We need a low battery vehicle that drives itself under a warehouse cart, lifts it off the floor, takes it to the production line and sets it down. The customer runs the fleet in its own plants, with its own mechanics, and pays for every repair. So a worn wheel, a battery or a dead controller should be changeable with hand tools. Think 300 a year and a middle price: it mustn't look or feel cheap, but nobody pays for showpieces.

The carts are a given. They are 800 mm long, with 560 mm between the legs and a flat underside 380 mm above the floor. Cart and goods weigh up to 200 kg, with the centre of mass up to 700 mm up and 50 mm off the middle. I want 20 mm to spare going under, a 50 mm lift in under 4 seconds, and the cart at least 15 mm clear of the floor. It must stay up if the power fails. The customer bolts its own cart locators on top, with four M5 screws on a 476 x 300 mm rectangle. Empty, the vehicle has to turn round in a 900 mm aisle. Keep it under 130 kg for their hoist.

It runs indoors on dry concrete with hollows and humps up to 5 mm, at 1 m/s or more, for 8 hours on a charge. Codes on the floor mark the routes, and it should stop within 10 mm of its mark. It charges itself at their 48 V stations, nose first: two sprung contacts, 87 and 127 mm above the floor, standing 40 mm out. People are kept out of the lanes while vehicles run, but it must still stop by itself within 1 m for whatever is in the way, and anyone beside it must be able to stop it. We have the usual machine builder's shop for sheet, machining, welding and assembly, and can call on moulders, foundries, platers and electrical suppliers.

**Design reasoning**

**What the carts and the floor ask**

I allow 110 kg for the vehicle, so 310 kg or 3.04 kN rolls when loaded. The lift raises 200 kg plus about 23 kg of deck and carriage: 2.19 kN. With the load 50 mm off towards a corner, one of four lifting points 68 mm out each way carries about 1.1 kN.

**1. A deck at 350 mm.** The lowered top leaves 30 mm under the cart. Raised to 400, it holds the cart 20 mm clear. The body is 680 x 450 mm, and the bumper makes it 724 x 500, which leaves 30 mm beside each cart leg.

**2. Two driven wheels at mid-length.** One steered wheel in front of a fixed rear axle would need a turning circle of about 1.2 m: its far corner, rounded to R100, swings at √(493² + 150²) + 100 = 615 mm. Two opposed wheels on the middle line turn the vehicle inside 780 mm. Four swivel casters carry the frame.

**3. Wheels sprung, casters fixed.** A drive wheel fixed between casters would hang free over a 5 mm hollow. So each wheel trails on a rocker, with 10.6 mm of drop and 8.6 mm of rise.
- The 2.3 N/mm spring gives 187 N at a 203 mm lever. With the unit's own weight, that presses the wheel down with about 420 N at its 100 mm lever.
- More press would give more grip, but at the top of their travel both wheels already push up about 1,010 N, and the empty vehicle weighs 1,080 N.
- The pivot is only 45 mm above the floor, because braking takes press off a trailing wheel in proportion to that height.

**4. Right-angle gearmotors.** A 400 W motor with brake and encoder is 132 mm long, and there are only 146 mm from gearbox flange to centreline. It therefore lies lengthwise on a 20:1 right-angle gearbox.
- Torque is 1.27 x 20 x 0.9 = 23 N m, or 570 N from both wheels. Rolling at 2% and accelerating at 0.5 m/s² takes about 216 N.
- 3,000 rpm gives 1.26 m/s on 160 mm wheels.
- The gearbox bearings take 4 kN radially, against some 0.5 kN.

**5. Four screws lift the deck.** A scissor folded to 10° needs 2.19 / tan 10° = 12 kN to start. One central screw would leave the 98 N m of an off-centre load to the guides. Four Tr20 x 4 screws take that tilt themselves.
- Five equal gears, module 2 with 48 teeth, keep the screws in step from one 200 W motor in the middle.
- The motor and its 10:1 reducer give 5.9 N m. With a third of it passed on by the threads, that is about 3 kN at 20 mm/s.
- The 4° lead angle is below the friction angle of greased steel on bronze (about 6°), so the deck stays up without power. The motor has a brake as well.
- Four 16 mm posts take side loads in bushes that grip over only 12 mm, so they don't fight the screws. Rubber buffers on the posts are the end stops.

**6. A carriage round the motor.** The motor's top is 10 mm below the lowered deck, so the carriage is a 5 mm U-shaped sheet with a hole for it. Its walls rise to two rails under the 6 mm deck.

**7. A welded plate frame.** A 6 mm base plate, two webs and two 10 mm bulkheads locate each other by tabs. The lift plate bolts across the bulkheads. If uneven floor leaves the load on two diagonal casters, each carries about 120 kg, or 137 kg with the load off centre. They are rated at 150 kg. In a stop with the load 50 mm to one side, a front one can reach about 160 kg: half of the 250 kg that the drive wheels leave, plus 200 x 50 / 292. In that rare case it is overloaded for a moment: a weak spot, to be tested. A broken caster could tip the cart, so a type rated for 200 kg must replace it, as a vehicle at the 130 kg limit would add another 10 kg; whether one fits the 100 mm height has to be worked out.

**8. Stopping, and fingers.** Eight obstacle sensors and a lidar call for a controlled stop at 1.2 m/s². From 1.2 m/s that takes 0.6 m, plus 0.12 m for 0.1 s of reaction. The sensors see 0.8 m.
- A stop button on each side sits in a recess. It cuts the drives and closes the brakes.
- The hollow bumper gives 12 mm after switching. That suits docking at creep speed, not full speed.
- The gap between deck and body closes from 58 to 8 mm. A guard inside it still overlaps the body by 8 mm when raised, and a safety edge over the rim reverses the lift.

**9. Power and docking.** A 48 V, 32 Ah pack holds 1,536 Wh. At an estimated average of 160 W, 85% of that lasts 8.2 hours. Two brass bars, 102 mm wide and 26 mm high, stand at the station's contact heights. They lie 26 mm behind the bumper's face, so the contacts are pushed in by up to 14 mm. A floor camera on the turning axis reads the codes.

**10. Wiring.** Power runs in one trough and signals in the other. The motor leads hang free where they follow the rockers. The shell's buttons and charging socket share one plug. Its two sensor trunks, the antenna lead and the lidar's two leads are unplugged as well, and then it lifts off as a unit.

**Making it, at 300 a year**
- Frame, carriage, deck, shell and brackets: laser-cut steel, bent or rolled, then welded where needed. No press tools to pay for.
- Critical seats: machined after cutting. All bores of the lift plate are cut from one zero, because five gears must mesh.
- Screws, nuts, bushes, hubs and housings: turned. Gears: hobbed.
- Tyres: polyurethane moulded onto aluminium hubs, the one part that needs a mould.
- Buffers and pads: cut with steel-rule dies.
- Bought: motors, gearboxes, casters, battery, bearings, sensors, safety edges, drivers and switchgear.

**Assembly**
1. Weld and coat the frame; bolt on the casters.
2. Build each drive unit on the bench and raise it in from below, on two pin screws.
3. Fit troughs, camera and floor electrics.
4. Build the lift on its plate and bolt it in.
5. Fit tray, rear panel, charging block and harness; bond on the bumper.
6. Strap in the battery and lower the carriage. Tighten the bushes on their posts, then turn each nut up until it bears and screw it fast.
7. Lower the wired shell, bolt it from below and connect it through the rear hatch, and the lidar from above.
8. Plug in the deck's safety edge and fit the deck with six screws.

**Service**
- Deck off (six screws, one plug): battery, drivers and computer are in reach. The battery lifts out after two strap screws and its plug, which is pulled back through the rear hatch.
- Wheel: take off the deck to reach the lifting eyes, hoist the vehicle, set its frame on stands, put a jack under the rocker, unplug the motor, undo two screws and lower the unit.
- Units under the electrics tray need the shell off.

**Check against the brief**
- Under the cart: met, with 30 mm above, 30 mm each side, and 724 mm of length against 800.
- Lift: 50 mm in 2.5 s, met. The cart is 20 mm clear on a level floor, met; with one caster in a 5 mm hollow, its two neighbours on humps and the load towards it, a cart leg at that corner, 400 mm along and 280 mm out, sinks 5 + 10 x 153 / 494 + 10 x 134 / 292 = 12.7 mm, and over a 5 mm hump it keeps only 2 mm, which misses the 15 mm. The stroke must grow to 68 mm, as 350 + 68 - 380 - 15 = 23, 5 of them for sag under the load, with longer posts, screws, guard and limit bracket, and with the leads at the tray's front moved out of the guard's way. Their new way has to be worked out: that guard hangs down to 260 mm, and a 7 mm motor lead needs 244 + 22 = 266 mm to bend into its driver. 3 kN against 2.19 kN by calculation, to be tested.
- Holding without power: met by thread angle and brake. Even without friction the load turns the screws with only 2,190 x 0.004 / 2π = 1.4 N m, and the 1.5 N m brake holds 15 through the reducer.
- Locator holes: met, with four M5 threads on 476 x 300 mm. Locators over 10 mm high would leave less than 20 mm under the cart, so the customer must tell us their height.
- Turning: 780 mm, so it fits the aisle. But the corner sensors reach 0.65 m out from the middle line and see the aisle's walls, so they are muted there. Halfway round, nose and tail stand 450 - 362 = 88 mm from the walls, so the other sensors and the lidar are muted for the turn as well. That leaves only the bumper to feel an obstacle, with the wheels held to 0.045 m/s, which moves the bumper's corners at 0.045 x 390 / 180 = 0.1 m/s: to be tested.
- Mass: about 110 kg estimated, to be weighed.
- Speed: met, 1.2 m/s.
- Floor: met for a 5 mm hollow or hump under a drive wheel. A wheel on a hump with the casters in hollows needs 10 mm of rise, which presses 1.3 mm into the rocker's rubber buffer: to be tested.
- Tipping: at 1.2 m/s² the load, lifted 38 mm by the longer stroke, and the vehicle pull over with about 203 N m. The front casters hold about 397 N m with the load 50 mm forward. Met driving forward. Not shown for bends: the casters stand only 146 mm out, so the safe speed with the load 50 mm outward has to be worked out. In reverse, an emergency stop presses the drive wheels down and brakes harder, so a loaded vehicle backs up at creep speed only: to be tested. The safety controller holds it to 0.1 m/s in reverse, empty too, as there is no lidar at the rear.
- 8 hours: 8.2 estimated, to be tested. A pack that has lost 3% of its capacity falls short, so a larger one is needed; its size and place have to be worked out.
- 10 mm accuracy and charging contact: to be tested. 10 mm either way is a wider band than the contacts' 14 mm, so the docking sensor must set the stop at the station; how closely it can has to be worked out.
- Stopping it from beside: met for the vehicle alone, with a button on each side. Under a cart, one has to reach in between the legs, 142 mm above the floor: missed, as nobody should reach under a moving cart. The stop circuit needs a safety-rated radio receiver, with stop buttons along the lanes and at the line; the receiver's place and leads have to be worked out. The model below has neither this nor the other changes to the vehicle that I call for, and its release waits for all of them.
- Stop within 1 m: missed for low or narrow things that the sensors don't see (listed below). For the rest, 0.72 m calculated, to be tested. It needs a grip of 0.55 on a flat floor and 0.67 with both wheels in 5 mm hollows, so dust or wet will lengthen it: the tyres' grip on the customer's floor has to be measured, and the top speed set by it. For the things now missed, a second lidar must look down and sweep the floor ahead over the cart's full width, legs included; its place, and the lowest thing it sees in time, have to be worked out and tested.
- Repairs with hand tools: met, but a wheel change also needs the hoist, stands and a jack, and reaching the motor's plugs from below is to be tested.
- Price: not costed; parts, work and repairs have to be priced before release. Look and feel are for the customer to judge on a first vehicle.

**Weak spots that remain**
- The small lidar is not safety-rated. Without a rated scanner, the vehicle does not meet ISO 3691-4 where people share the lanes. We must ask how the customer keeps them out; if they can still walk in, a rated scanner must replace it.
- Anything lower than the obstacle sensors, which look out at 110 mm, can be missed until the bumper touches it. So can a carton below the lidar's view that fits between the front sensors' beams. These are 228 mm apart at the vehicle and spread to about 470 mm at full reach.
- Emergency stops skid the wheels and wear the tyres; how many a tyre lasts is to be tested.

design.py (build123d, millimetres) builds the pieces and their assembly, and ends with product, the parts list, where each made piece names the folder of its shop programs. Its other words: bodies: what moves as one, the first standing still; joins: how the copies of a body hold; joints: a tree, each at 0 in the pose drawn; stops: copies that meet at the end of a range; couples: gears, screws, belts and cables; rolls: how it runs on the floor; springs: their two ends; cables: drawn only; order: each copy with the way it comes from, and how far; show: about six seconds of the product at work; along: threaded on before the wire is fixed; carries: the load of its use; yearly: how many are made in a year; spec: the ratings, loads, sizes and flows of such a product; drives: what moves each axis; tools: tool points with their payload. Part 1 of 4:

FILE: design.py
"""Differential-drive warehouse AGV with a jacking deck: 200 kg load, 50 mm lift. The front, with the lidar, is -x."""

import functools
import math

from build123d import *


SIDES = (-1, 1)  # left, right; also front, rear
CORNERS = [(-1, -1), (-1, 1), (1, -1), (1, 1)]
CLEAR = {3: 3.4, 4: 4.5, 5: 5.5, 6: 6.6}  # clearance holes
SINK = {5: 11.2, 6: 13.44}  # countersinks for ISO 10642
BEND_R = {1.5: 1.5, 2: 2, 3: 3, 4: 4, 5: 6, 6: 8}  # inside bend radius for each thickness
LEAD_IN = 0.5
SLOT_PLAY = 0.2  # of a tab in its laser-cut slot
GLUE = 0.2

# Catalogue units
INTERNAL_CIRCLIP_T = 1.75  # ring thickness
INTERNAL_CIRCLIP_LUG = 5.8  # height of the lugs, across the ring
INTERNAL_CIRCLIP_B = 3.9  # ring's width opposite the gap
INTERNAL_CIRCLIP_HOLE = 2.5  # plier holes
INTERNAL_CIRCLIP_GROOVE = 42.5  # groove diameter
INTERNAL_CIRCLIP_GAP = 7.0  # gap between the lugs, fitted
PARALLEL_KEY_B = 5  # width
PARALLEL_KEY_H = 5  # height
PARALLEL_KEY_L = 16  # length over the round ends
PARALLEL_KEY_CHAMFER = 0.3  # chamfer of the long edges
WELD_STUD_M = 4  # thread, major diameter
WELD_STUD_PITCH = 0.7  # thread pitch
WELD_STUD_L = 10  # length from the sheet, flange included
WELD_STUD_FLANGE = 5.5  # flange diameter
WELD_STUD_H = 1  # flange thickness
FLANGE_BOLT_D = 5  # thread, major diameter
FLANGE_BOLT_L = 12  # length under the flange
FLANGE_BOLT_S = 8  # across flats
FLANGE_BOLT_K = 5.4  # head height with the flange
FLANGE_BOLT_DC = 11.8  # flange diameter
FLANGE_BOLT_EDGE = 1  # flange thickness at its edge
PANEL_PUSH_BUTTON_BARREL = 22  # barrel thread, major diameter
PANEL_PUSH_BUTTON_HEAD = 25  # head diameter
PANEL_PUSH_BUTTON_HEAD_H = 2.2  # head height
PANEL_PUSH_BUTTON_BUTTON = 17  # button diameter
PANEL_PUSH_BUTTON_RAISE = 0.3  # how far the button stands above the head
PANEL_PUSH_BUTTON_TRAVEL = 3  # button travel
PANEL_PUSH_BUTTON_THREAD_L = 16  # threaded length behind the panel's front
PANEL_PUSH_BUTTON_DEPTH = 30  # depth behind the panel's front, without the tabs
PANEL_PUSH_BUTTON_TABS = [[-5.5, 0], [0, 0], [5.5, 0]]  # tabs' places, x and y
PANEL_PUSH_BUTTON_TAB_L = 7  # tab length
PANEL_PUSH_BUTTON_NUT = 25  # nut across flats
PANEL_PUSH_BUTTON_PANEL = 2  # panel thickness for which the nut is drawn
PANEL_PUSH_BUTTON_RING = 19.5  # diameter of the light ring, on the lit one
RING_TERMINAL_HOLE = 6.4  # hole in the ring
RING_TERMINAL_B = 12  # ring's outer diameter
RING_TERMINAL_T = 1  # ring thickness
RING_TERMINAL_F = 13  # from the stud's axis to the sleeve
RING_TERMINAL_H = 13.5  # sleeve length
RING_TERMINAL_BARREL = 5.6  # barrel's outer diameter; its bore is BARREL - 2 T
RING_TERMINAL_BARRELL = 6.2  # barrel length
RING_TERMINAL_SLEEVE = 6.7  # sleeve diameter before crimping
EMERGENCY_STOP_D = 16  # threaded body in the hole
EMERGENCY_STOP_COLLAR = 20  # collar diameter
EMERGENCY_STOP_COLLAR_H = 5  # collar height
EMERGENCY_STOP_HEAD = 30  # mushroom head diameter
EMERGENCY_STOP_HEAD_H = 14  # head height
EMERGENCY_STOP_RISE = 27  # head's top above the panel, without a key
EMERGENCY_STOP_TRAVEL = 4  # travel to the latch
EMERGENCY_STOP_PANEL = 2  # panel thickness that it is drawn for
EMERGENCY_STOP_MAX_PANEL = 3.5  # thickest panel
EMERGENCY_STOP_NUT = 20  # fixing ring diameter
EMERGENCY_STOP_NUT_H = 4  # fixing ring height
EMERGENCY_STOP_DEEP = 28  # depth behind the panel's front, without solder tabs
EMERGENCY_STOP_BLOCK_W = 8.8  # width of one contact block
EMERGENCY_STOP_BLOCK_L = 17.8  # length of the contact blocks
EMERGENCY_STOP_BLOCKS = 2  # contact blocks side by side
EMERGENCY_STOP_TERM_W = 2.8  # solder tab's width (0: screw terminals)
EMERGENCY_STOP_TERM_T = 0.5  # solder tab's thickness
EMERGENCY_STOP_TERM_L = 6  # solder tab's length
CIRCULAR_GX_RING = 4  # contacts on the circle
CIRCULAR_GX_PC = 11  # contacts' circle
CIRCULAR_GX_PIND = 2  # diameter of the plug's pins
CIRCULAR_GX_SUNK = 4  # the contacts lie this deep in the insert
CIRCULAR_GX_THREAD = 20  # thread, pitch 1 mm
CIRCULAR_GX_FRONT = 13  # from the panel's back to the front end
CIRCULAR_GX_FLANGE = 24  # flange diameter
CIRCULAR_GX_FT = 2.5  # flange thickness
CIRCULAR_GX_REAR = 20  # diameter behind the flange
CIRCULAR_GX_BACK = 8.5  # from the panel's back to the insert's end
CIRCULAR_GX_CUP = 5  # length of the solder cups
CIRCULAR_GX_INSIDE = 17  # bore for the plug
CIRCULAR_GX_NUT = 23  # nut across flats
CIRCULAR_GX_NUTT = 2  # nut thickness
P_CLIP_D = 8  # diameter of the cable, pipe or hose that it holds
P_CLIP_W = 12  # width of the steel band
P_CLIP_T = 0.8  # thickness of the band
P_CLIP_LINER = 1.5  # thickness of the rubber under the band
P_CLIP_BEND = 1.5  # inner radius of the upper leg's bend
P_CLIP_HOLE = 5.3  # screw hole
P_CLIP_HX = 12.5  # from the bundle's axis to the screw
P_CLIP_END = 18.5  # from the bundle's axis to the legs' end
P_CLIP_RUN = 4.7  # straight rubber on the lower leg
P_CLIP_ARC = 281  # how far the rubber goes round the loop
P_CLIP_WIDE = 14.4  # width over the rubber

# Plan of shell and deck
LENGTH, WIDTH, HEIGHT = 680, 450, 350
END_R, CORNER_R = 750, 80
ROLL_FLAT = 2.5  # straight between two rolled radii

# Shell
WALL_T, SHOULDER_T, SHOULDER_Z = 1.5, 2, 276
RISER_L, RISER_W, RISER_R, RISER_TOP = 500, 400, 50, 336  # its top stays clear of the deck's safety edge
RISER_HOLE_D, RISER_HOLE_PITCH, RISER_HOLE_Z = 5, 60, 288
RISER_SLOT, RISER_SLOT_AT = (50, 5), (130, 290)
SEAM = 0.2  # root gap of the butt weld that closes a rolled band, on the right side
LIDAR_WINDOW, LIDAR_WINDOW_Z = (38, 17), 256.5
DOCK_WINDOW, DOCK_WINDOW_Z = (35, 15), 213.5
DOCK_STUD_PITCH, DOCK_STUD_Z = 20, 196
CHARGE_WINDOW, CHARGE_Z = (118, 80), 107
LIGHT_Z, LIGHT_SLOT_H, LIGHT_END_Y = 172.5, 8, 152
DIFFUSER_T, DIFFUSER_H, DIFFUSER_LAP = 3, 18, 12
SENSOR_D, SENSOR_Z, SENSOR_Y, SENSOR_SPLAY = 18, 110, 114, 35  # the rear face repeats the front
SENSOR_OUT, SENSOR_L, SENSOR_NUT_AF, SENSOR_NUT_H = 13, 38, 22, 6
STOP_X, STOP_Z, CUP_D, CUP_DEPTH, CUP_T, STOP_HOLE = 190, 142, 50, 29, 2, 16.2
STOP_KEYWAY = (2, 9.8)  # width, and depth from the axis: it takes the torque of the twist release
BUTTON_D, BUTTON_HOLE = PANEL_PUSH_BUTTON_BARREL, 22.3
POWER_AT = (298, -134)
RESET_AT, RELEASE_AT, ANTENNA_AT = (305, 64), (305, 96), (296, 140)
ANTENNA_D = 12
SOCKET_HOLE, SOCKET_Z = 20.2, 95  # manual charging socket in the rear wall
HATCH, HATCH_Z, HATCH_GAP, HATCH_R = (260, 126), 195, 0.5, 680  # flush service hatch in the rear wall
HATCH_SCREW_Y, HATCH_SCREW_PITCH, HATCH_BAR = 124, 100, (22, 140, 4)
LIDAR_X, LIDAR_SIDE, LIDAR_Z, LIDAR_BASE_H, LIDAR_SCREWS = -302, 50, 252, 29, 42
LIDAR_D, LIDAR_HEAD_H, LIDAR_CAP_H = 48, 38, 4
LIDAR_STATUS, LIDAR_STATUS_Z = (38, 3), 26.5
LIDAR_CUT, LIDAR_CUT_X = (62, 53), -298
LIDAR_STUDS, LIDAR_FOOT_PITCH = (36, 84), 36
TAB_X, TAB_T, TAB_LEG, TAB_HOLE = 152, 5, 27, 19  # shell tabs
JUNCTIONS, JUNCTION_STUDS = [(-305, 100), (312, 0)], 84  # junction boxes under the shoulder

# Deck
DECK_T, DECK_SCREWS, DECK_HOLES = 6, (180, 185), (476, 300)
DECK_Z = HEIGHT - DECK_T
GUARD_T, GUARD_H, GUARD_GAP = 1.5, 66, 3  # finger guard inside the riser
DECK_EDGE, DECK_LEAD_Y = (11, 6), -130  # a safety edge round the guard watches the gap over the riser's rim

# Bumper: a hollow safety edge on a rail
BUMPER_PLAN, BUMPER_Z, BUMPER_H, BUMPER_EDGE = (724, 500, 900, 100), 28, 23, 9
BUMPER_DEPTH, BUMPER_SKIN, BUMPER_SEAM, STRIP_T = 19, 2, 0.5, 3  # it gives 12 more after its strip has switched
RAIL_T, RAIL_H = 2, 16
LEAD_X, LEAD_Z, LEAD_WAY = -190, 40, 6  # on the right side the edge's ends meet, and its lead passes rail and wall

# Welded chassis
BASE_Z, BASE_T = 30, 6
FLOOR = BASE_Z + BASE_T
WEB_Y, WEB_T, WEB_NOSE, WEB_TABS, TENON = 54, 6, (-290, 70), (-230, 100, 230), 30
BULKHEAD_X, BULKHEAD_T, BULKHEAD_TAP = 135, 10, 12
ARCH_Y, ARCH_Z = 164, 118  # a bulkhead spans rockers, motors and troughs, and rests on the webs
EYE_AT, EYE_D, EYE_R = (175, 180), 26, 25  # lifting eyes, reached with the deck off
CHEEK_Y, SIDE_Y, CHEEK_T = 126, 209, 10  # inner faces of the cheek and the side rail that carry a rocker's pin
CHEEK_NOSE, CHEEK_FOOT, CHEEK_TAB = -263, -176, -150  # the cheek stands on the base; its nose carries a front caster and the electrics tray
PAD_SIDE, PAD_R, PAD_T = 74, 9, 8
CASTER_X, CASTER_Y, CASTER_H, CASTER_WELL = (-249, 245), 146, 100, 136  # the front pair swivels clear of the motors
CASTER_PLATE, CASTER_PLATE_T, CASTER_BOLTS, CASTER_D, CASTER_TRAIL = 70, 4, 56, 75, 24
CASTER_WHEEL_W, CASTER_TWIN, CASTER_CROWN = 17, 25.4, 2
BRIDGE_T, BRIDGE_X, BRIDGE_W = 10, (206, 281), 366
BAY_Z = CASTER_H + BRIDGE_T
CAMERA_WINDOW = (88, 56)  # the lens sees 125 x 80 of the floor through it

# Drive units. The frame stands on its four casters; each rocker trails a drive wheel, which its spring presses down with 420 N
WHEEL_D, WHEEL_W, TRACK, TREAD = 160, 40, 360, 8
AXLE_Z = WHEEL_D / 2
HUB_RECESS, HUB_PILOT, HUB_PCD, TYRE_EDGE = 124, 32, 50, 4
PIVOT_X, PIVOT_Z = -100, 45  # low, so that braking shifts little load
ARM_Y, ARM_T, ARM_HUB_R, ARM_EYE_R, ARM_TAIL_X, ARM_TAIL_Z = 146, 12, 52, 19, 115, (40, 62)
GEARBOX_D, GEARBOX_PCD, GEARBOX_FACE, GEARBOX_CUBE, DRIVE_RATIO = 70, 84, 46, 62, 20
MOTOR_X, MOTOR_Y = -55, 92
PIVOT_D, BUSH_OD, BUSH_L, BUSH_FLANGE_T = 16, 18, 12, 1
PIN_FLATS, PIN_OVER, PIN_NOTCH, PIN_TAP = 12, 2, 16.4, 12  # the pin is screwed up into a notch at each end, so a whole unit comes out downward
PIN_SCREW_Y = (CHEEK_Y + CHEEK_T / 2, SIDE_Y + CHEEK_T / 2)
PIVOT_Y = sum(PIN_SCREW_Y) / 2
BOSS_D, BOSS_SEAT_D = 28, 25
END_PLAY = 1  # takes up the scatter of the weldment
BOSS_L = SIDE_Y - CHEEK_Y - CHEEK_T - 2 * BUSH_FLANGE_T - END_PLAY
BUFFER_D, BUFFER_T, BUFFER_GRIP, ARM_BUFFER, ARM_BUFFER_T = 28, 10, 0.5, (24, 12, 2), 6
DROOP, BUMP = 6, 5  # degrees: the wheel drops 10, or rises 9 and 2 more into its buffer
HORN_Z, LUG_X, LUG_L, LUG_T = 134, -70, 30, 8  # a horn above the pivot swings between the front bulkhead and a lug on the cheek
SPRING_X, SPRING_Y, SPRING_L = 103, ARM_Y + ARM_T / 2, 76
SPRING_WIRE, SPRING_OD, SPRING_COILS, SPRING_FREE = 3.2, 38, 11, 157  # 2.3 N/mm; on a sill both together still lift less than the empty vehicle
SEAT_D, SEAT_T, SEAT_SPIGOT, SEAT_H, SEAT_TAP = 40, 4, 30, 12, 12
SPRING_Z = ARM_TAIL_Z[1] + SEAT_T
SPRING_BRACKET_Z, SPRING_BRACKET_T = SPRING_Z + SPRING_L + SEAT_T, 8

# Servo motors: 60 frame with a 50 spigot, 70 bolt circle and 14 shaft
FRAME, SPIGOT, MOTOR_PCD, SHAFT_D, SHAFT_L, MOTOR_FLANGE_T = 60, 50, 70, 14, 30, 7
DRIVE_STACK, LIFT_STACK, BRAKE_L, ENCODER_L = 88, 60, 28, 16
KEY, KEY_L, KEY_SUNK, KEYWAY_R = PARALLEL_KEY_B, PARALLEL_KEY_L, 3, 9.3  # DIN 6885 A

# Lift
STROKE, LIFT_RATIO = 50, 10
PLATE_Z, PLATE_T, PLATE_W = 158, 10, 308
PLATE_TOP = PLATE_Z + PLATE_T
PLATE_SCREW_X, PLATE_SCREW_PITCH, PLATE_L = BULKHEAD_X - BULKHEAD_T / 2, 100, 2 * BULKHEAD_X + 4
MODULE, TEETH, FACE_W, BACKLASH = 2, 48, 16, 0.15
GEAR_HUB_D, GEAR_HUB_L, GEAR_WEB, GEAR_RECESS = 24, 15, 8, 74
JACK_ANGLES = (45, 135, 225, 315)
JACKS = [(MODULE * TEETH * math.cos(math.radians(a)), MODULE * TEETH * math.sin(math.radians(a))) for a in JACK_ANGLES]
BEARING_ID, BEARING_OD, BEARING_W = 17, 40, 12  # 6203
HOUSING_D, HOUSING_FLANGE, HOUSING_FLANGE_T, HOUSING_PCD, HOUSING_H, HOUSING_SEAT = 48, 68, 8, 58, 23, -6
CIRCLIP_SLOT, BEARING_FLOAT = 2, 0.1  # for DIN 472 40 x 1.75
GEAR_Z = PLATE_TOP + HOUSING_SEAT
SCREW_Z = GEAR_Z + 2 * BEARING_W
SCREW_D, SCREW_LEAD, SCREW_TOP, COLLAR_D, COLLAR_T, RELIEF_D, RELIEF_L = 20, 4, 98, 22, 3, 15, 7  # Tr20 x 4
THREAD_ROOT, THREAD_TIP, THREAD_ANGLE, NUT_BORE, NUT_ROOT = 15.5, 1.45, 30, 16, 20.5  # ISO 2904, with play on the flanks
GEAR_SEAT, GEAR_WASHER, STOP_WASHER = 22, (5.5, 20, 4), (6.6, 30, 5)
PAN_T, PAN_SIDE, PAN_DEPTH, PAN_BRIM, PAN_SCREWS = 1.5, 245, 32, 141, (70, 264)  # shuts the gears in, and keeps grease off the camera
GREASE_AT, CLIP_AT = (-MODULE * TEETH / 2, 0), (-108, 120)
NUT_D, NUT_L, NUT_FLANGE, NUT_FLANGE_T, NUT_PCD = 30, 32, 60, 8, 48
NUT_HOLES = 8  # under slots that span one step, so that a nut is screwed fast at any angle
REDUCER_L, REDUCER_SPIGOT, REDUCER_PCD = 62, 40, 52
POST_D, POST_SUNK, POST_AT = 16, 7, (70, 135)
POSTS = [(sx * POST_AT[0], sy * POST_AT[1]) for sx, sy in CORNERS]
GUIDE_D, GUIDE_L, GUIDE_FLANGE, GUIDE_FLANGE_T, GUIDE_PCD = 28, 37, 48, 6, 38
GUIDE_BORE, GUIDE_LAND, GUIDE_RELIEF = 16.1, 12, 17  # a short land takes side loads and lets the screws take the tilt
GUIDE_FLOAT = 1  # on its screws, until it has found its post
CARRIAGE_T, CARRIAGE_L, CARRIAGE_W = 5, 230, 324
GUIDE_Z = PLATE_TOP + BUFFER_T + GUIDE_L - GUIDE_FLANGE_T
CARRIAGE_Z = GUIDE_Z - CARRIAGE_T
POST_TOP = GUIDE_Z + GUIDE_FLANGE_T + STROKE + BUFFER_T
RIB_Y, RIB_H = 101, 40  # the ribs keep nuts and bushes square under the load
DECK_RAIL, DECK_RAIL_Y = (388, 18, 8), 182
LIMIT_D, LIMIT_L, LIMIT_FACE_Y, LIMIT_Y, LIMIT_TAPS_Y, LIMIT_TAPS = 12, 38, 110, 126, 146, 24
LIMIT_REACH, LIMIT_SET = 5, 3  # a sensor switches this far before the carriage's edge is level with it, and is set up or down in a slot
LIMIT_Z = [CARRIAGE_Z + CARRIAGE_T / 2 + rise for rise in (-LIMIT_REACH, STROKE + LIMIT_REACH)]

# Charging block
INSULATOR, INSULATOR_X, INSULATOR_SCREWS = (132, 88, 16), -319, 118
BAR, BAR_R, BAR_PITCH, BAR_SUNK, BAR_SCREW_PITCH = (102, 26, 6), 4, 40, 5, 40
CHARGE_T, CHARGE_FOOT, TERMINAL_NUT_H = 4, (15, 90), 3

# Battery and electrics
THIN = 2  # light brackets
BATTERY, BATTERY_X, FOAM_T = (102, 306, 218), 190, 3.5  # it lifts out through the riser
BATTERY_Z = BAY_Z + THIN
STRAP_X, STRAP_W, STRAP_SCREW_AT = 221, 30, [(229, side * 167) for side in SIDES]
BATTERY_PAD, BATTERY_PAD_Y = (STRAP_W - 4, 50, 5, 3), 122  # next to the legs of the strap
TRAY_X, TRAY_Z, TRAY_T, TRAY_ENDS, TRAY_W = -202, 150, 4, (-272, -138), 380  # in front of the lift; its plugs look up into the riser
TRAY_SCREWS, TRAY_TAP, TRIM_L, TRIM_GRIP = (-257, -145), 10, 350, 6
PANEL_X, PANEL_T, PANEL_W, PANEL_TOP = 249, 3, 232, 250  # behind the hatch
PANEL_STEP = (-8, 210)  # left of here it ends below the battery's plug
PANEL_SCREW_AT = [(268, y) for y in (-90, -30, 30, 90)]
# Width, height and depth of the units on each top-hat rail, in their order along it
DIN_ROWS = {"tray": {"Fuse holder": (63, 85, 62), "Converter": (32, 125, 110), "Safety controller": (45, 101, 122), "Brake relay": (23, 99, 122)},
            "floor": {"Charge relay": (27, 85, 66), "Contactor": (45, 85, 72), "Distribution block": (36, 85, 58)},
            "panel": {"Radio": (30, 85, 72), "Charge fuse": (18, 81, 66), "Main breaker": (36, 85, 75)}}
DIN_CLAMP = (8, 50, 35)
DIN_L = {row: sum(size[0] for size in units.values()) + 2 * DIN_CLAMP[0] for row, units in DIN_ROWS.items()}
DIN_SCREWS = {row: [(side * (length // 2 - 22), 0) for side in SIDES] for row, length in DIN_L.items()}
TRAY_RAIL_Y, FLOOR_RAIL_X, PANEL_RAIL_AT = 54, -228, (-54, 176)
DRIVER, DRIVER_Y, UNIT_EAR = (33, 120, 76, 18), (-168, 168, -58), 3  # width, length, height, and height of the plugs
UNIT_HOOK, UNIT_SCREW = 57, 54  # from a unit's middle: its front foot slides under a shoulder screw, and only the rear one is screwed down
HOOK_SHOULDER, HOOK_HEAD, HOOK_THREAD = (4, UNIT_EAR + 0.1), (7, 1.8), 4.5  # DIN 923 M3 x 3
UNIT_X = -205  # slid off its shoulder screw, a unit still rises past the lift plate
COMPUTER, COMPUTER_Y = (40, 120, 72, 30), -102
RESISTOR_AT, RESISTOR_SCREWS, RESISTOR_L = (-195, 127), (21.4, 39.7), 71  # HS50 housings on the cheeks' outer faces, which take their heat
SHELL_SOCKET_AT, SHELL_SOCKET_SCREWS = (56, 146), 74
BOARD, BOARD_CENTRE, STANDOFF = (112, 80, 1.6), (56, 207), 12
BOARD_HOLES = [*[(sx * 51, sy * 35) for sx, sy in CORNERS], (-51, 12)]  # the fifth makes it fit one way
BOARD_PLUGS = {**{name: (x, -33) for name, x in (("supply", -36.5), ("safety", -22), ("front", 4), ("charge relay", 27), ("sounder", 39))},
               **{name: (x, 33) for name, x in (("battery", -36), ("CAN", -22), ("rear", 14))}}
TROUGH, TROUGH_AT, TROUGH_L, TROUGH_SCREWS = 25, (55, 38), 380, (-100, 110)
CAMERA_Z, CAMERA_SIDE, CAMERA_TAPS, CAMERA_FEET = 98, 48, 38, 118
IMU_X, IMU_SCREWS = -96, 44
SOUNDER_X, SOUNDER_SCREWS = 309, 44


# ---------------------------------------------------------------- shared shapes

UP = (Align.CENTER, Align.CENTER, Align.MIN)
DOWN = (Align.CENTER, Align.CENTER, Align.MAX)


def grid(across, along, x=0, y=0):
    """The four corners of a rectangle about x, y."""
    return [(x + sx * across / 2, y + sy * along / 2) for sx, sy in CORNERS]


def ring_of(pcd, count, start=0, x=0, y=0):
    """Even places on a bolt circle about x, y."""
    angles = [math.radians(start + k * 360 / count) for k in range(count)]
    return [(x + pcd / 2 * math.cos(a), y + pcd / 2 * math.sin(a)) for a in angles]


def rod(d, z0, z1, places=((0, 0),), mode=Mode.ADD, plane=Plane.XY):
    with Locations(plane.offset(z0)):
        with Locations(*places):
            Cylinder(d / 2, z1 - z0, align=UP, mode=mode)


def bore(d, z0, z1, places=((0, 0),), plane=Plane.XY):
    rod(d, z0, z1, places, Mode.SUBTRACT, plane)


def mouth(d, z, places=((0, 0),), plane=Plane.XY):
    """The lead-in of a bore that opens upward at z."""
    with Locations(plane.offset(z)):
        with Locations(*places):
            Cone(d / 2, d / 2 + LEAD_IN, LEAD_IN, align=DOWN, mode=Mode.SUBTRACT)


def block(length, width, z0, z1, places=((0, 0),), r=0, mode=Mode.ADD, plane=Plane.XY):
    with BuildSketch(plane.offset(z0)) as faces:
        with Locations(*places):
            RectangleRounded(length, width, r) if r else Rectangle(length, width)
    extrude(faces.sketch, amount=z1 - z0, dir=plane.z_dir, mode=mode)


def pocket(length, width, z0, z1, places=((0, 0),), r=0, plane=Plane.XY):
    block(length, width, z0, z1, places, r, Mode.SUBTRACT, plane)


def hexagon(flats, z0, z1, mode=Mode.ADD):
    with BuildSketch(Plane.XY.offset(z0)) as face:
        RegularPolygon(flats / 2, 6, major_radius=False, rotation=30)
    extrude(face.sketch, amount=z1 - z0, mode=mode)


def half_section(profile):
    """A turned piece's half section from (diameter, z) pairs."""
    with BuildSketch(Plane.XZ) as section:
        Polygon(*[(d / 2, z) for d, z in profile], align=None)
    return section.sketch


def folded(plane, t, *middle, radius=None):
    """The section of a bent sheet, from the corners of its middle line."""
    with BuildSketch(plane) as section:
        with BuildLine():
            FilletPolyline(*middle, radius=(radius or BEND_R[t]) + t / 2)
        trace(line_width=t)
    return section.sketch


def corner_of(length, width, end_r, corner_r):
    """Half the angle that a bowed end spans, in radians, and the centre of the corner beside it."""
    angle = math.asin((width / 2 - corner_r) / math.hypot(end_r - corner_r, ROLL_FLAT)) - math.atan(ROLL_FLAT / (end_r - corner_r))
    return angle, Vector(length / 2 - end_r + (end_r - corner_r) * math.cos(angle) - ROLL_FLAT * math.sin(angle), width / 2 - corner_r)


SHELL_PLAN = (LENGTH, WIDTH, END_R, CORNER_R)
CORNER = corner_of(*SHELL_PLAN)[1]
END_CENTRE = Vector(LENGTH / 2 - END_R, 0)


def plan(out=0, sizes=SHELL_PLAN):
    """Straight sides, bowed ends and round corners, grown by out."""
    length, width, end_r, corner_r = sizes
    angle, centre = corner_of(*sizes)
    way = Vector(math.cos(angle), math.sin(angle))
    bow_end = Vector(length / 2 - end_r, 0) + way * (end_r + out)
    corner_start, corner_end = centre + way * (corner_r + out), centre + Vector(0, corner_r + out)
    with BuildSketch() as outline:
        with BuildLine():
            RadiusArc((length / 2 + out, 0), bow_end, -(end_r + out))
            Line(bow_end, corner_start)
            RadiusArc(corner_start, corner_end, -(corner_r + out))
            Polyline(corner_end, (0, corner_end.Y), (0, 0), (length / 2 + out, 0))
        make_face()
        mirror(about=Plane.XZ)
        mirror(about=Plane.YZ)
    return outline.sketch


def band(inner, outer, z0, z1, mode=Mode.ADD, sizes=SHELL_PLAN):
    extrude(plan(outer, sizes).cut(plan(inner, sizes)).moved(Pos(0, 0, z0)), amount=z1 - z0, dir=(0, 0, 1), mode=mode)


def riser_band(inset, t, z0, z1):
    """A rolled band on the riser's plan, with its seam on the right side."""
    block(RISER_L - 2 * inset, RISER_W - 2 * inset, z0, z1, r=RISER_R - inset)
    pocket(RISER_L - 2 * (inset + t), RISER_W - 2 * (inset + t), z0, z1, r=RISER_R - inset - t)
    pocket(SEAM, 20, z0, z1, [(RISER_HOLE_PITCH / 2, RISER_W / 2)])


def on_wall(centre, radius, degrees, z, sx=1, sy=1):
    """A plane on the outside of the wall, looking outward, with its y upright."""
    way = Vector(math.cos(math.radians(degrees)), math.sin(math.radians(degrees)))
    at = centre + way * radius
    return Plane((sx * at.X, sy * at.Y, z), x_dir=(-sy * way.Y, sx * way.X, 0), z_dir=(sx * way.X, sy * way.Y, 0))


def on_end(y, z, sx=1, sy=1):
    return on_wall(END_CENTRE, END_R, math.degrees(math.asin(y / END_R)), z, sx, sy)


def behind_wall(radius, flats):
    """How far behind the wall's outside a flat face bears on the hollow side of its curve."""
    inner = radius - WALL_T
    return math.sqrt(inner ** 2 - (flats / 2) ** 2) - radius


def round_corner(lap, z0, z1, sx=1, sy=1, mode=Mode.INTERSECT):
    """The stretch of wall that a corner light takes, with lap more at each end."""
    end = on_end(LIGHT_END_Y - lap, 0)
    outside, inside = end.origin + end.z_dir * 10, end.origin - end.z_dir * 20
    corners = [(outside.X, outside.Y), (outside.X, WIDTH), (CORNER.X - lap, WIDTH), (CORNER.X - lap, CORNER.Y + 40), (inside.X, inside.Y)]
    with BuildSketch(Plane.XY.offset(z0)) as region:
        Polygon(*[(sx * x, sy * y) for x, y in corners], align=None)
    extrude(region.sketch, amount=z1 - z0, dir=(0, 0, 1), mode=mode)


FRONT = on_end(0, 0, -1)
SENSOR_PLANES = ([on_end(SENSOR_Y, SENSOR_Z, *corner) for corner in CORNERS]
                 + [on_wall(CORNER, CORNER_R, SENSOR_SPLAY, SENSOR_Z, *corner) for corner in CORNERS])
STOP_PLANES = [Plane((STOP_X, side * WIDTH / 2, STOP_Z), x_dir=(-side, 0, 0), z_dir=(0, side, 0)) for side in SIDES]
DOCK_STUD_AT = [(side * DOCK_STUD_PITCH / 2, DOCK_STUD_Z) for side in SIDES]
SOCKET_PLANE = on_end(0, SOCKET_Z)
LEAD_PLANE = Plane((LEAD_X, WIDTH / 2, 0), x_dir=(-1, 0, 0), z_dir=(0, 1, 0))


# ---------------------------------------------------------------- shell and deck

def make_wall():
    with BuildPart() as wall:
        band(-WALL_T, 0, FLOOR, SHOULDER_Z - SHOULDER_T)
        pocket(SEAM, 20, 0, HEIGHT, [(0, WIDTH / 2)])
        pocket(*LIDAR_WINDOW, -10, 1, [(0, LIDAR_WINDOW_Z)], 1, FRONT)
        pocket(*DOCK_WINDOW, -10, 1, [(0, DOCK_WINDOW_Z)], 1, FRONT)
        pocket(*CHARGE_WINDOW, -10, 1, [(0, CHARGE_Z)], 3, FRONT)
        bore(3, -10, 1, DOCK_STUD_AT, FRONT)
        for place in SENSOR_PLANES:
            bore(SENSOR_D + 0.6, -10, 1, plane=place)
        for place in STOP_PLANES:
            bore(CUP_D, -10, 1, plane=place)
        bore(SOCKET_HOLE, -10, 1, plane=SOCKET_PLANE)
        pocket(HATCH[0] + 2 * HATCH_GAP, HATCH[1] + 2 * HATCH_GAP, -20, 1, r=4 + HATCH_GAP, plane=on_end(0, HATCH_Z))
        pocket(LEAD_WAY, 2 * (LEAD_Z - FLOOR) + LEAD_WAY, -10, 1, [(0, FLOOR)], 1, LEAD_PLANE)
        for corner in CORNERS:
            round_corner(0, LIGHT_Z - LIGHT_SLOT_H / 2, LIGHT_Z + LIGHT_SLOT_H / 2, *corner, mode=Mode.SUBTRACT)
            bore(LIGHT_SLOT_H, -10, 1, plane=on_end(LIGHT_END_Y, LIGHT_Z, *corner))
            bore(LIGHT_SLOT_H, -10, 1, plane=on_wall(CORNER, CORNER_R, 90, LIGHT_Z, *corner))
    return wall.part


def make_shoulder():
    with BuildPart() as shoulder:
        extrude(plan(), amount=SHOULDER_T, dir=(0, 0, 1))
        pocket(RISER_L - 2 * WALL_T, RISER_W - 2 * WALL_T, 0, SHOULDER_T, r=RISER_R - WALL_T)
        pocket(*LIDAR_CUT, 0, SHOULDER_T, [(LIDAR_CUT_X, 0)], 1)
        bore(3, 0, SHOULDER_T, grid(*LIDAR_STUDS, LIDAR_X))
        bore(BUTTON_HOLE, 0, SHOULDER_T, [POWER_AT, RESET_AT, RELEASE_AT])
        bore(ANTENNA_D + 0.4, 0, SHOULDER_T, [ANTENNA_AT])
    return shoulder.part


def make_riser():
    with BuildPart() as riser:
        riser_band(0, WALL_T, SHOULDER_Z, RISER_TOP)
        bore(RISER_HOLE_D, -RISER_W, RISER_W, [(k * RISER_HOLE_PITCH, RISER_HOLE_Z) for k in (-1, 0, 1)], Plane.XZ)
        pocket(*RISER_SLOT, 0, RISER_W, [RISER_SLOT_AT], plane=Plane.XZ)
    return riser.part


def make_shell_tab():
    with BuildPart() as tab:
        extrude(folded(Plane.YZ, TAB_T, (-TAB_LEG, TAB_T / 2), (-TAB_T / 2, TAB_T / 2), (-TAB_T / 2, TAB_LEG)), amount=15, both=True)
        bore(5, 0, TAB_T, [(0, -TAB_HOLE)])
    return tab.part


HATCH_PLANES = [on_end(HATCH_SCREW_Y, HATCH_Z, 1, side).offset(behind_wall(END_R, HATCH_BAR[0])) for side in SIDES]
HATCH_SCREW_AT = [(0, side * HATCH_SCREW_PITCH / 2) for side in SIDES]


def make_hatch():
    """Rolled between two flat ends, which lie on the bars."""
    seats = [Plane((seat.origin.X, seat.origin.Y, 0), seat.x_dir, seat.z_dir) for seat in HATCH_PLANES]
    middle, slope = seats[1].offset(WALL_T / 2).origin, seats[1].z_dir.Y / seats[1].z_dir.X
    on_flat = lambda y: (middle.X + (middle.Y - abs(y)) * slope, y)
    with BuildPart() as hatch:
        extrude(folded(Plane.XY, WALL_T, on_flat(-HATCH[0] / 2), on_flat(0), on_flat(HATCH[0] / 2), radius=HATCH_R), amount=HATCH[1] / 2, both=True)
        fillet([edge for edge in hatch.edges() if abs(edge.length - WALL_T) < 0.01], 4)
        for seat in seats:
            bore(CLEAR[4], -1, WALL_T + 1, HATCH_SCREW_AT, seat)
    return hatch.part


def make_hatch_bar():
    with BuildPart() as bar:
        block(*HATCH_BAR[:2], 0, HATCH_BAR[2], r=3)
        bore(4, 0, HATCH_BAR[2], HATCH_SCREW_AT)
    return bar.part


CUP_L = CUP_DEPTH - WALL_T + CUP_T


def make_stop_cup():
    outer = CUP_D + 2 * CUP_T
    with BuildPart() as cup:
        revolve(half_section([(CUP_D, 0), (outer, 0), (outer, -CUP_L), (STOP_HOLE, -CUP_L), (STOP_HOLE, CUP_T - CUP_L), (CUP_D, CUP_T - CUP_L)]))
        pocket(STOP_KEYWAY[1], STOP_KEYWAY[0], -CUP_L, 0, [(STOP_KEYWAY[1] / 2, 0)])
    return cup.part


def make_light_diffuser():
    with BuildPart() as diffuser:
        band(-WALL_T - GLUE - DIFFUSER_T, -WALL_T - GLUE, -DIFFUSER_H / 2, DIFFUSER_H / 2)
        round_corner(DIFFUSER_LAP, -DIFFUSER_H, DIFFUSER_H)
    return diffuser.part


LIDAR_HANG = SHOULDER_Z - SHOULDER_T - LIDAR_Z


def make_lidar_bracket():
    leg, brim, top = LIDAR_SIDE / 2 + 4, LIDAR_STUDS[1] / 2 + 7, LIDAR_HANG - THIN / 2
    with BuildPart() as bracket:
        extrude(folded(Plane.YZ, THIN, (-brim, top), (-leg, top), (-leg, -THIN / 2), (leg, -THIN / 2), (leg, top), (brim, top)), amount=28, both=True)
        bore(CLEAR[3], 0, LIDAR_HANG, grid(*LIDAR_STUDS))
        bore(CLEAR[3], -THIN, 0, [(side * LIDAR_FOOT_PITCH / 2, 0) for side in SIDES])
    return bracket.part


DOCK_SHELF_Z = DOCK_WINDOW_Z - DOCK_WINDOW[1] / 2
DOCK_X = -LENGTH / 2 + WALL_T + 0.15  # the flat bracket meets the bowed wall with its edges
DOCK_SENSOR_X, DOCK_SENSOR_TAPS = 17, 18


def make_dock_bracket():
    with BuildPart() as bracket:
        extrude(folded(Plane.XZ, THIN, (THIN / 2, -18), (THIN / 2, -THIN / 2), (28, -THIN / 2)), amount=15, both=True)
        bore(CLEAR[3], 0, THIN, [(side * DOCK_STUD_PITCH / 2, DOCK_STUD_Z - DOCK_SHELF_Z) for side in SIDES], Plane.YZ)
        bore(CLEAR[3], -THIN, 0, [(DOCK_SENSOR_X, side * DOCK_SENSOR_TAPS / 2) for side in SIDES])
    return bracket.part


DECK_SCREW_AT = [(k * DECK_SCREWS[0], side * DECK_SCREWS[1]) for side in SIDES for k in (-1, 0, 1)]


def make_deck():
    with BuildPart() as deck:
        extrude(plan(), amount=DECK_T, dir=(0, 0, 1))
        with Locations(*[(x, y, DECK_T) for x, y in DECK_SCREW_AT]):
            CounterSinkHole(CLEAR[6] / 2, SINK[6] / 2, counter_sink_angle=90)
        bore(5, 0, DECK_T, grid(*DECK_HOLES))  # M5 for a load locator
    return deck.part


def make_guard():
    with BuildPart() as guard:
        riser_band(WALL_T + GUARD_GAP, GUARD_T, -GUARD_H, 0)
        pocket(20, LEAD_WAY, -LEAD_WAY, 0, [(-RISER_L / 2, DECK_LEAD_Y)])  # for the safety edge's lead
    return guard.part


# ---------------------------------------------------------------- chassis

CASTERS = [(x, side * CASTER_Y) for x in CASTER_X for side in SIDES]
SHELL_SCREW_AT = grid(2 * TAB_X, WIDTH - 2 * (WALL_T + TAB_HOLE))
TROUGH_SCREW_AT = [(x, side * TROUGH_AT[1]) for x in TROUGH_SCREWS for side in SIDES]
CAMERA_FOOT_AT = [(side * CAMERA_FEET / 2, 0) for side in SIDES]
IMU_SCREW_AT = [(IMU_X + side * IMU_SCREWS / 2, 0) for side in SIDES]
SOUNDER_SCREW_AT = grid(SOUNDER_SCREWS, SOUNDER_SCREWS, SOUNDER_X)
RESISTOR_SCREW_AT = [(side * RESISTOR_SCREWS[0] / 2, side * RESISTOR_SCREWS[1] / 2) for side in SIDES]
FLOOR_RAIL_SCREW_AT = [(FLOOR_RAIL_X + x, y) for x, y in DIN_SCREWS["floor"]]
CHARGE_FOOT_AT = [(INSULATOR_X + CHARGE_FOOT[0], side * CHARGE_FOOT[1] / 2) for side in SIDES]
SIDE_OUT = SIDE_Y + CHEEK_T
LEG_Y = (ARCH_Y + SIDE_OUT) / 2


def make_base_plate():
    motor_x, motor_y, cheek_y, arm_y = -200, WEB_Y + WEB_T / 2 + 1, CHEEK_Y - SLOT_PLAY / 2, ARM_Y + ARM_T + 4
    hub_x, wheel_x, eye_x, boss_x = ARM_HUB_R + 3, WHEEL_D / 2 + 8, PIVOT_X - ARM_EYE_R - 4, PIVOT_X - BOSS_D / 2 - 4
    with BuildPart() as base:
        extrude(plan(-BUMPER_DEPTH - RAIL_T - SLOT_PLAY, BUMPER_PLAN), amount=BASE_T, dir=(0, 0, 1))
        with BuildSketch() as wells:  # a drive unit passes through, spring and all
            Polygon((motor_x, motor_y), (hub_x, motor_y), (hub_x, ARM_Y - 4), (wheel_x, ARM_Y - 4), (wheel_x, SIDE_Y), (boss_x, SIDE_Y), (boss_x, arm_y + 8),
                    (eye_x, arm_y), (eye_x, cheek_y), (motor_x, cheek_y), align=None)
            with Locations((PIVOT_X, SIDE_Y)):
                Rectangle(PIVOT_D + 2, 2 * (CHEEK_T + PIN_OVER + 1))
            fillet(wells.vertices(), 3)
            with Locations((SPRING_X, SPRING_Y)):
                Circle(SEAT_D / 2 + 2)
            with Locations((CHEEK_TAB, PIN_SCREW_Y[0] - 1)):
                Rectangle(TENON + SLOT_PLAY, CHEEK_T + SLOT_PLAY + 2)
            mirror(about=Plane.XZ)
            with Locations(*CASTERS):
                Circle(CASTER_WELL / 2)
        extrude(wells.sketch, amount=BASE_T, dir=(0, 0, 1), mode=Mode.SUBTRACT)
        pocket(*CAMERA_WINDOW, 0, BASE_T, r=4)
        bore(8, 0, BASE_T, [(SOUNDER_X, 0), *ring_of(38, 8, 22.5, SOUNDER_X)])
        pocket(TENON + SLOT_PLAY, WEB_T + SLOT_PLAY, 0, BASE_T, [(x, side * WEB_Y) for x in WEB_TABS for side in SIDES])
        pocket(BULKHEAD_T + SLOT_PLAY, TENON + SLOT_PLAY, 0, BASE_T, grid(2 * PLATE_SCREW_X, 2 * LEG_Y))
        bore(CLEAR[6], 0, BASE_T, SHELL_SCREW_AT)  # room for the scatter of the rolled shell
        bore(5, 0, BASE_T, CHARGE_FOOT_AT)
        bore(4, 0, BASE_T, TROUGH_SCREW_AT + CAMERA_FOOT_AT + IMU_SCREW_AT + SOUNDER_SCREW_AT + FLOOR_RAIL_SCREW_AT)
    return base.part


def make_web():
    step = BRIDGE_X[0] - SLOT_PLAY
    with BuildPart() as web:
        with BuildSketch():
            Polygon((WEB_NOSE[0], FLOOR), (BRIDGE_X[1], FLOOR), (BRIDGE_X[1], CASTER_H), (step, CASTER_H), (step, BAY_Z), (BULKHEAD_X, BAY_Z), (BULKHEAD_X, ARCH_Z),
                    (-BULKHEAD_X, ARCH_Z), (-BULKHEAD_X - 50, WEB_NOSE[1]), WEB_NOSE, align=None)
            with Locations(*[(x, FLOOR) for x in WEB_TABS]):
                Rectangle(TENON, BASE_T - 1, align=(Align.CENTER, Align.MAX))
            with Locations(*[(side * 58, (FLOOR + ARCH_Z) / 2) for side in SIDES]):
                SlotOverall(90, 36, mode=Mode.SUBTRACT)
        extrude(amount=WEB_T / 2, both=True)
    return web.part


PLATE_TAPS = [(0, k * PLATE_SCREW_PITCH) for k in (-1, 0, 1)]


def blind_threads(d, z, depth, places, plane=Plane.XY):
    """Tapped holes from the level z: upward for a positive depth, downward for a negative one."""
    for across, deep in ((d, depth), (d - {5: 0.8, 6: 1}[d], depth + math.copysign(3, depth))):
        bore(across, *sorted((z, z + deep)), places, plane)


def make_bulkhead():
    y, z = EYE_AT
    with BuildPart() as bulkhead:
        with BuildSketch(Plane.YZ) as outline:
            Polygon((0, ARCH_Z), (ARCH_Y, ARCH_Z), (ARCH_Y, FLOOR), (SIDE_OUT, FLOOR), (SIDE_OUT, ARCH_Z), (y + EYE_R, PLATE_Z), (y + EYE_R, z), (y - EYE_R, z),
                    (y - EYE_R, PLATE_Z), (0, PLATE_Z), align=None)
            fillet([corner for corner in outline.vertices() if (round(corner.X), round(corner.Y)) == (ARCH_Y, ARCH_Z)], 4)
            with Locations((LEG_Y, FLOOR)):
                Rectangle(TENON, BASE_T - 1, align=(Align.CENTER, Align.MAX))
            with Locations(EYE_AT):
                Circle(EYE_R)
                Circle(EYE_D / 2, mode=Mode.SUBTRACT)
            mirror(about=Plane.YZ)
        extrude(outline.sketch, amount=BULKHEAD_T / 2, both=True)
        blind_threads(6, PLATE_Z, -BULKHEAD_TAP, PLATE_TAPS)
    return bulkhead.part


PIN_SEAT_Z = PIVOT_Z + PIN_FLATS / 2


def pin_seat():
    """The notch that takes an end of a rocker's pin from below, with the thread in its roof."""
    pocket(PIN_NOTCH, CHEEK_T, 0, PIN_SEAT_Z, [(PIVOT_X, 0)])
    blind_threads(6, PIN_SEAT_Z, PIN_TAP, [(PIVOT_X, 0)])


LUG_H = ARM_BUFFER[0]


def make_cheek():
    top, seat, heel, back = TRAY_Z - TRAY_T, CASTER_H + PAD_T, CASTER_X[0] + PAD_SIDE / 2 + 4, LUG_X + 12
    with BuildPart() as cheek:
        with BuildSketch(Plane.XZ) as outline:
            Polygon((PIVOT_X + 24, FLOOR), (PIVOT_X + 24, 70), (back, ARCH_Z), (back, top), (CHEEK_NOSE, top), (CHEEK_NOSE, seat), (heel, seat),
                    (CHEEK_FOOT, 60), (CHEEK_FOOT, FLOOR), align=None)
            with Locations((CHEEK_TAB, FLOOR)):
                Rectangle(TENON, BASE_T - 1, align=(Align.CENTER, Align.MAX))
            for x, z, t in ((-PLATE_SCREW_X, ARCH_Z, BULKHEAD_T), (LUG_X, HORN_Z - LUG_H / 2, LUG_T)):  # the front bulkhead and the lug drop into it
                with Locations((x, z)):
                    Rectangle(t + SLOT_PLAY, top, align=(Align.CENTER, Align.MIN), mode=Mode.SUBTRACT)
        extrude(outline.sketch, amount=CHEEK_T / 2, both=True)
        pin_seat()
        blind_threads(5, top, -TRAY_TAP, [(x, 0) for x in TRAY_SCREWS])
        bore(3, -CHEEK_T, CHEEK_T, grid(*RESISTOR_SCREWS[::-1], *RESISTOR_AT), Plane.XZ)  # a pair for each face, as it serves left and right
    return cheek.part


def make_stop_lug():
    with BuildPart() as lug:
        block(LUG_H, LUG_L, -LUG_T / 2, LUG_T / 2)
    return lug.part


def make_caster_pad():
    with BuildPart() as pad:
        block(PAD_SIDE, PAD_SIDE, 0, PAD_T, r=PAD_R)
        bore(6, 0, PAD_T, grid(CASTER_BOLTS, CASTER_BOLTS))
    return pad.part


def make_spring_bracket():
    with BuildPart() as bracket:
        block(2 * (BULKHEAD_X - BULKHEAD_T - SPRING_X), SEAT_D, 0, SPRING_BRACKET_T)
        fillet(bracket.edges().filter_by(Axis.Z).group_by(Axis.X)[0], 12)
        bore(6, 0, SPRING_BRACKET_T)
    return bracket.part


def make_side_rail():
    end = BULKHEAD_X - BULKHEAD_T - SLOT_PLAY / 2
    with BuildPart() as rail:
        with BuildSketch(Plane.XZ) as outline:
            Polygon((-end, FLOOR), (end, FLOOR), (end, FLOOR + 25), (0, FLOOR + 25), (PIVOT_X + 24, FLOOR + 50), (-end, FLOOR + 50), align=None)
        extrude(outline.sketch, amount=CHEEK_T / 2, both=True)
        pin_seat()
    return rail.part


def make_caster_bridge():
    with BuildPart() as bridge:
        block(BRIDGE_X[1] - BRIDGE_X[0], BRIDGE_W, 0, BRIDGE_T, [(sum(BRIDGE_X) / 2, 0)], PAD_R)
        bore(6, 0, BRIDGE_T, [at for side in SIDES for at in grid(CASTER_BOLTS, CASTER_BOLTS, CASTER_X[1], side * CASTER_Y)])
        bore(5, 0, BRIDGE_T, STRAP_SCREW_AT + PANEL_SCREW_AT)
    return bridge.part

def make_bumper_rail():
    with BuildPart() as rail:
        band(-BUMPER_DEPTH - RAIL_T, -BUMPER_DEPTH, 0, RAIL_H, sizes=BUMPER_PLAN)
        pocket(SEAM, 20, 0, RAIL_H, [(0, WIDTH / 2)])
        pocket(LEAD_WAY, 2 * (BUMPER_Z + RAIL_H - LEAD_Z) + LEAD_WAY, 0, 10, [(0, RAIL_H)], 1, LEAD_PLANE)
    return rail.part


def make_battery_tray():
    lip = BATTERY[0] / 2 + THIN
    with BuildPart() as tray:
        extrude(folded(Plane.XZ, THIN, (-lip, 24), (-lip, THIN / 2), (lip, THIN / 2), (lip, 24)), amount=100, both=True)
    return tray.part


def make_battery_strap():
    leg, foot, top = (BATTERY[1] + THIN + 1) / 2, STRAP_SCREW_AT[1][1] + 8, THIN + BATTERY[2] + FOAM_T + THIN / 2
    with BuildPart() as strap:
        extrude(folded(Plane.YZ, THIN, (-foot, THIN / 2), (-leg, THIN / 2), (-leg, top), (leg, top), (leg, THIN / 2), (foot, THIN / 2)), amount=STRAP_W / 2, both=True)
        bore(CLEAR[5], 0, THIN, [(x - STRAP_X, y) for x, y in STRAP_SCREW_AT])
    return strap.part


def make_battery_pad():
    with BuildPart() as pad:
        block(*BATTERY_PAD[:2], 0, BATTERY_PAD[2], r=BATTERY_PAD[3])
    return pad.part


# ---------------------------------------------------------------- drive units

ARM_BORES = {GEARBOX_D: (0, AXLE_Z), BOSS_SEAT_D: (PIVOT_X, PIVOT_Z)}
ARM_SCREW_AT = ring_of(GEARBOX_PCD, 6, 0, 0, AXLE_Z)


def horn_face(stop_x, way, swing):
    """The seat of a buffer on the horn, with its x upward: after that swing the buffer lies flat on its stop."""
    at_stop = Plane((stop_x - way * ARM_BUFFER_T - PIVOT_X, 0, HORN_Z - PIVOT_Z), x_dir=(0, 0, 1), z_dir=(way, 0, 0))
    return Plane(Pos(PIVOT_X, 0, PIVOT_Z) * Rot(0, swing, 0) * at_stop.location)


HORN_FACES = [horn_face(BULKHEAD_T - BULKHEAD_X, -1, BUMP), horn_face(LUG_X - LUG_T / 2, 1, -DROOP)]


def make_rocker():
    """It lies flat, with the vehicle's height along y."""
    neck, top, keel = AXLE_Z + 20, HORN_Z + LUG_H / 2 + 2, PIVOT_Z - ARM_EYE_R
    front, back = [lambda z, face=face: (face.origin.X + (z - face.origin.Z) * face.x_dir.X / face.x_dir.Z, z) for face in HORN_FACES]
    with BuildPart() as rocker:
        with BuildSketch() as outline:
            with BuildLine():
                FilletPolyline((0, neck), back(neck), back(top), radius=10)
                Line(back(top), front(top))
                FilletPolyline(front(top), front(keel), (-40, keel), (0, AXLE_Z - ARM_HUB_R + 2), radius=ARM_EYE_R)
                Line((0, AXLE_Z - ARM_HUB_R + 2), (0, neck))
            make_face()
            with Locations((0, AXLE_Z)):
                Circle(ARM_HUB_R)
            with Locations((0, ARM_TAIL_Z[0])):
                Rectangle(ARM_TAIL_X, ARM_TAIL_Z[1] - ARM_TAIL_Z[0], align=(Align.MIN, Align.MIN))
            fillet([corner for corner in outline.vertices() if round(corner.Y) in ARM_TAIL_Z and 0 < corner.X < ARM_HUB_R], 12)
        extrude(amount=ARM_T, dir=(0, 0, 1))
        for d, (x, y) in ARM_BORES.items():  # a lead-in on each face, as it serves left and right
            bore(d, 0, ARM_T, [(x, y)])
            mouth(d, ARM_T, [(x, y)])
            mouth(d, 0, plane=Plane((x, y, 0), z_dir=(0, 0, -1)))
        bore(CLEAR[6], 0, ARM_T, ARM_SCREW_AT)
        blind_threads(6, -ARM_TAIL_Z[1], SEAT_TAP, [(SPRING_X, ARM_T / 2)], Plane.XZ)
    return rocker.part


SEAT_OUTSIDE = [(SEAT_SPIGOT - 6, SEAT_H), (SEAT_SPIGOT, SEAT_H - 5), (SEAT_SPIGOT, SEAT_T), (SEAT_D, SEAT_T), (SEAT_D, 0)]


def make_spring_seat():
    """Its cone finds the spring as the unit is raised into the frame."""
    with BuildPart() as seat:
        revolve(half_section([(CLEAR[6], SEAT_H), *SEAT_OUTSIDE, (CLEAR[6], 0)]))
    return seat.part


def make_wheel_spring():
    return make_ring(SPRING_OD - 2 * SPRING_WIRE, SPRING_OD, SPRING_L)


BOSS_SEAT_L = ARM_Y + ARM_T - (PIVOT_Y - BOSS_L / 2)
BOSS_OUTSIDE = [(BOSS_SEAT_D - 1.1, 0), (BOSS_SEAT_D - 0.1, LEAD_IN), (BOSS_SEAT_D - 0.1, BOSS_SEAT_L), (BOSS_D, BOSS_SEAT_L), (BOSS_D, BOSS_L)]


def make_pivot_boss():
    with BuildPart() as boss:
        revolve(half_section([(BUSH_OD, LEAD_IN), (BUSH_OD + 1, 0), *BOSS_OUTSIDE, (BUSH_OD + 1, BOSS_L), (BUSH_OD, BOSS_L - LEAD_IN)]))
    return boss.part


PIN_D, PIN_PITCH = PIVOT_D - 0.03, PIN_SCREW_Y[1] - PIN_SCREW_Y[0]
PIN_L, PIN_ROUND = PIN_PITCH + CHEEK_T + 2 * PIN_OVER, PIN_PITCH - CHEEK_T - END_PLAY


def make_pivot_pin():
    with BuildPart() as pin:
        rod(PIN_D, -PIN_L / 2, PIN_L / 2)
        chamfer(pin.edges().filter_by(GeomType.CIRCLE), LEAD_IN)
        for end in SIDES:
            pocket(PIVOT_D, PIVOT_D, *sorted((end * PIN_ROUND / 2, end * PIN_L)), [(0, side * (PIN_FLATS + PIVOT_D) / 2) for side in SIDES])
        bore(CLEAR[6], -PIVOT_D, PIVOT_D, [(0, end * PIN_PITCH / 2) for end in SIDES], Plane.XZ)
    return pin.part


def make_arm_buffer():
    with BuildPart() as buffer:
        block(*ARM_BUFFER[:2], 0, ARM_BUFFER_T, r=ARM_BUFFER[2])
    return buffer.part


def make_lift_buffer():
    with BuildPart() as buffer:
        rod(BUFFER_D, 0, BUFFER_T)
        bore(POST_D - BUFFER_GRIP, 0, BUFFER_T)
    return buffer.part


RIM_D = WHEEL_D - 2 * TREAD
RIM_IN = TRACK / 2 - WHEEL_W / 2 - ARM_Y - GEARBOX_FACE  # z = 0 is the face that seats on the gearbox
HUB_WEB = RIM_IN + WHEEL_W
HUB_INSIDE = [(HUB_RECESS, RIM_IN), (HUB_RECESS, 0), (HUB_PILOT + 1, 0), (HUB_PILOT, LEAD_IN), (HUB_PILOT, HUB_WEB)]


def make_wheel_hub():
    with BuildPart() as hub:
        revolve(half_section([*HUB_INSIDE, (RIM_D, HUB_WEB), (RIM_D, RIM_IN)]))
        bore(CLEAR[5], 0, HUB_WEB, ring_of(HUB_PCD, 8))
        bore(6, 0, HUB_WEB, ring_of(HUB_PCD, 2, 22.5))  # extraction threads
    return hub.part


def make_tyre():
    with BuildPart() as tyre:
        rod(WHEEL_D, RIM_IN, HUB_WEB)
        fillet(tyre.edges().filter_by(GeomType.CIRCLE), TYRE_EDGE)
        bore(RIM_D, RIM_IN, HUB_WEB)
    return tyre.part


# ---------------------------------------------------------------- lift

PLATE_SCREW_AT = [(end * PLATE_SCREW_X, y) for end in SIDES for _, y in PLATE_TAPS]
HOUSING_SCREW_AT = [at for jack in JACKS for at in ring_of(HOUSING_PCD, 4, 45, *jack)]
NUT_SCREW_AT = [at for jack in JACKS for at in ring_of(NUT_PCD, 4, 45, *jack)]
GUIDE_SCREW_AT = [at for post in POSTS for at in ring_of(GUIDE_PCD, 4, 45, *post)]
REDUCER_SCREW_AT = ring_of(REDUCER_PCD, 4, 45)
LIMIT_SCREW_AT = [(side * LIMIT_TAPS / 2, LIMIT_TAPS_Y) for side in SIDES]
PLATE_THREADS = [*HOUSING_SCREW_AT, *LIMIT_SCREW_AT, *grid(*PAN_SCREWS), CLIP_AT]


def make_lift_plate():
    with BuildPart() as plate:
        block(PLATE_L, PLATE_W, -PLATE_T, 0)
        chamfer(plate.edges().filter_by(Axis.Z), 42)
        bore(HOUSING_D, -PLATE_T, 0, JACKS)
        bore(REDUCER_SPIGOT, -PLATE_T, 0)
        bore(POST_D, -POST_SUNK, 0, POSTS)
        for d, places in ((HOUSING_D, JACKS), (REDUCER_SPIGOT, [(0, 0)]), (POST_D, POSTS)):
            mouth(d, 0, places)
        bore(CLEAR[6], -PLATE_T, 0, [*POSTS, *PLATE_SCREW_AT, GREASE_AT])
        bore(CLEAR[5], -PLATE_T, 0, REDUCER_SCREW_AT)
        bore(5, -PLATE_T, 0, PLATE_THREADS)
    return plate.part


CIRCLIP_Z = HOUSING_SEAT + 2 * BEARING_W + BEARING_FLOAT
GROOVE_Z = CIRCLIP_Z + INTERNAL_CIRCLIP_T - CIRCLIP_SLOT
HOUSING_SPIGOT = [(HOUSING_D - 1.03, -PLATE_T), (HOUSING_D - 0.03, LEAD_IN - PLATE_T), (HOUSING_D - 0.03, 0), (HOUSING_FLANGE, 0)]
HOUSING_BOSS = [(HOUSING_D, HOUSING_H), (HOUSING_D, HOUSING_FLANGE_T), (HOUSING_FLANGE, HOUSING_FLANGE_T)]
HOUSING_BORE = [(BEARING_OD + 1, HOUSING_H), (BEARING_OD, HOUSING_H - LEAD_IN), (BEARING_OD, HOUSING_SEAT), (34, HOUSING_SEAT), (34, -PLATE_T)]


def make_bearing_housing():
    with BuildPart() as housing:
        revolve(half_section([*HOUSING_SPIGOT, *HOUSING_BOSS[::-1], *HOUSING_BORE]))
        bore(INTERNAL_CIRCLIP_GROOVE, GROOVE_Z, GROOVE_Z + CIRCLIP_SLOT)
        bore(CLEAR[5], 0, HOUSING_FLANGE_T, ring_of(HOUSING_PCD, 4, 45))
    return housing.part


SCREW_END = -2 * BEARING_W - GEAR_SEAT
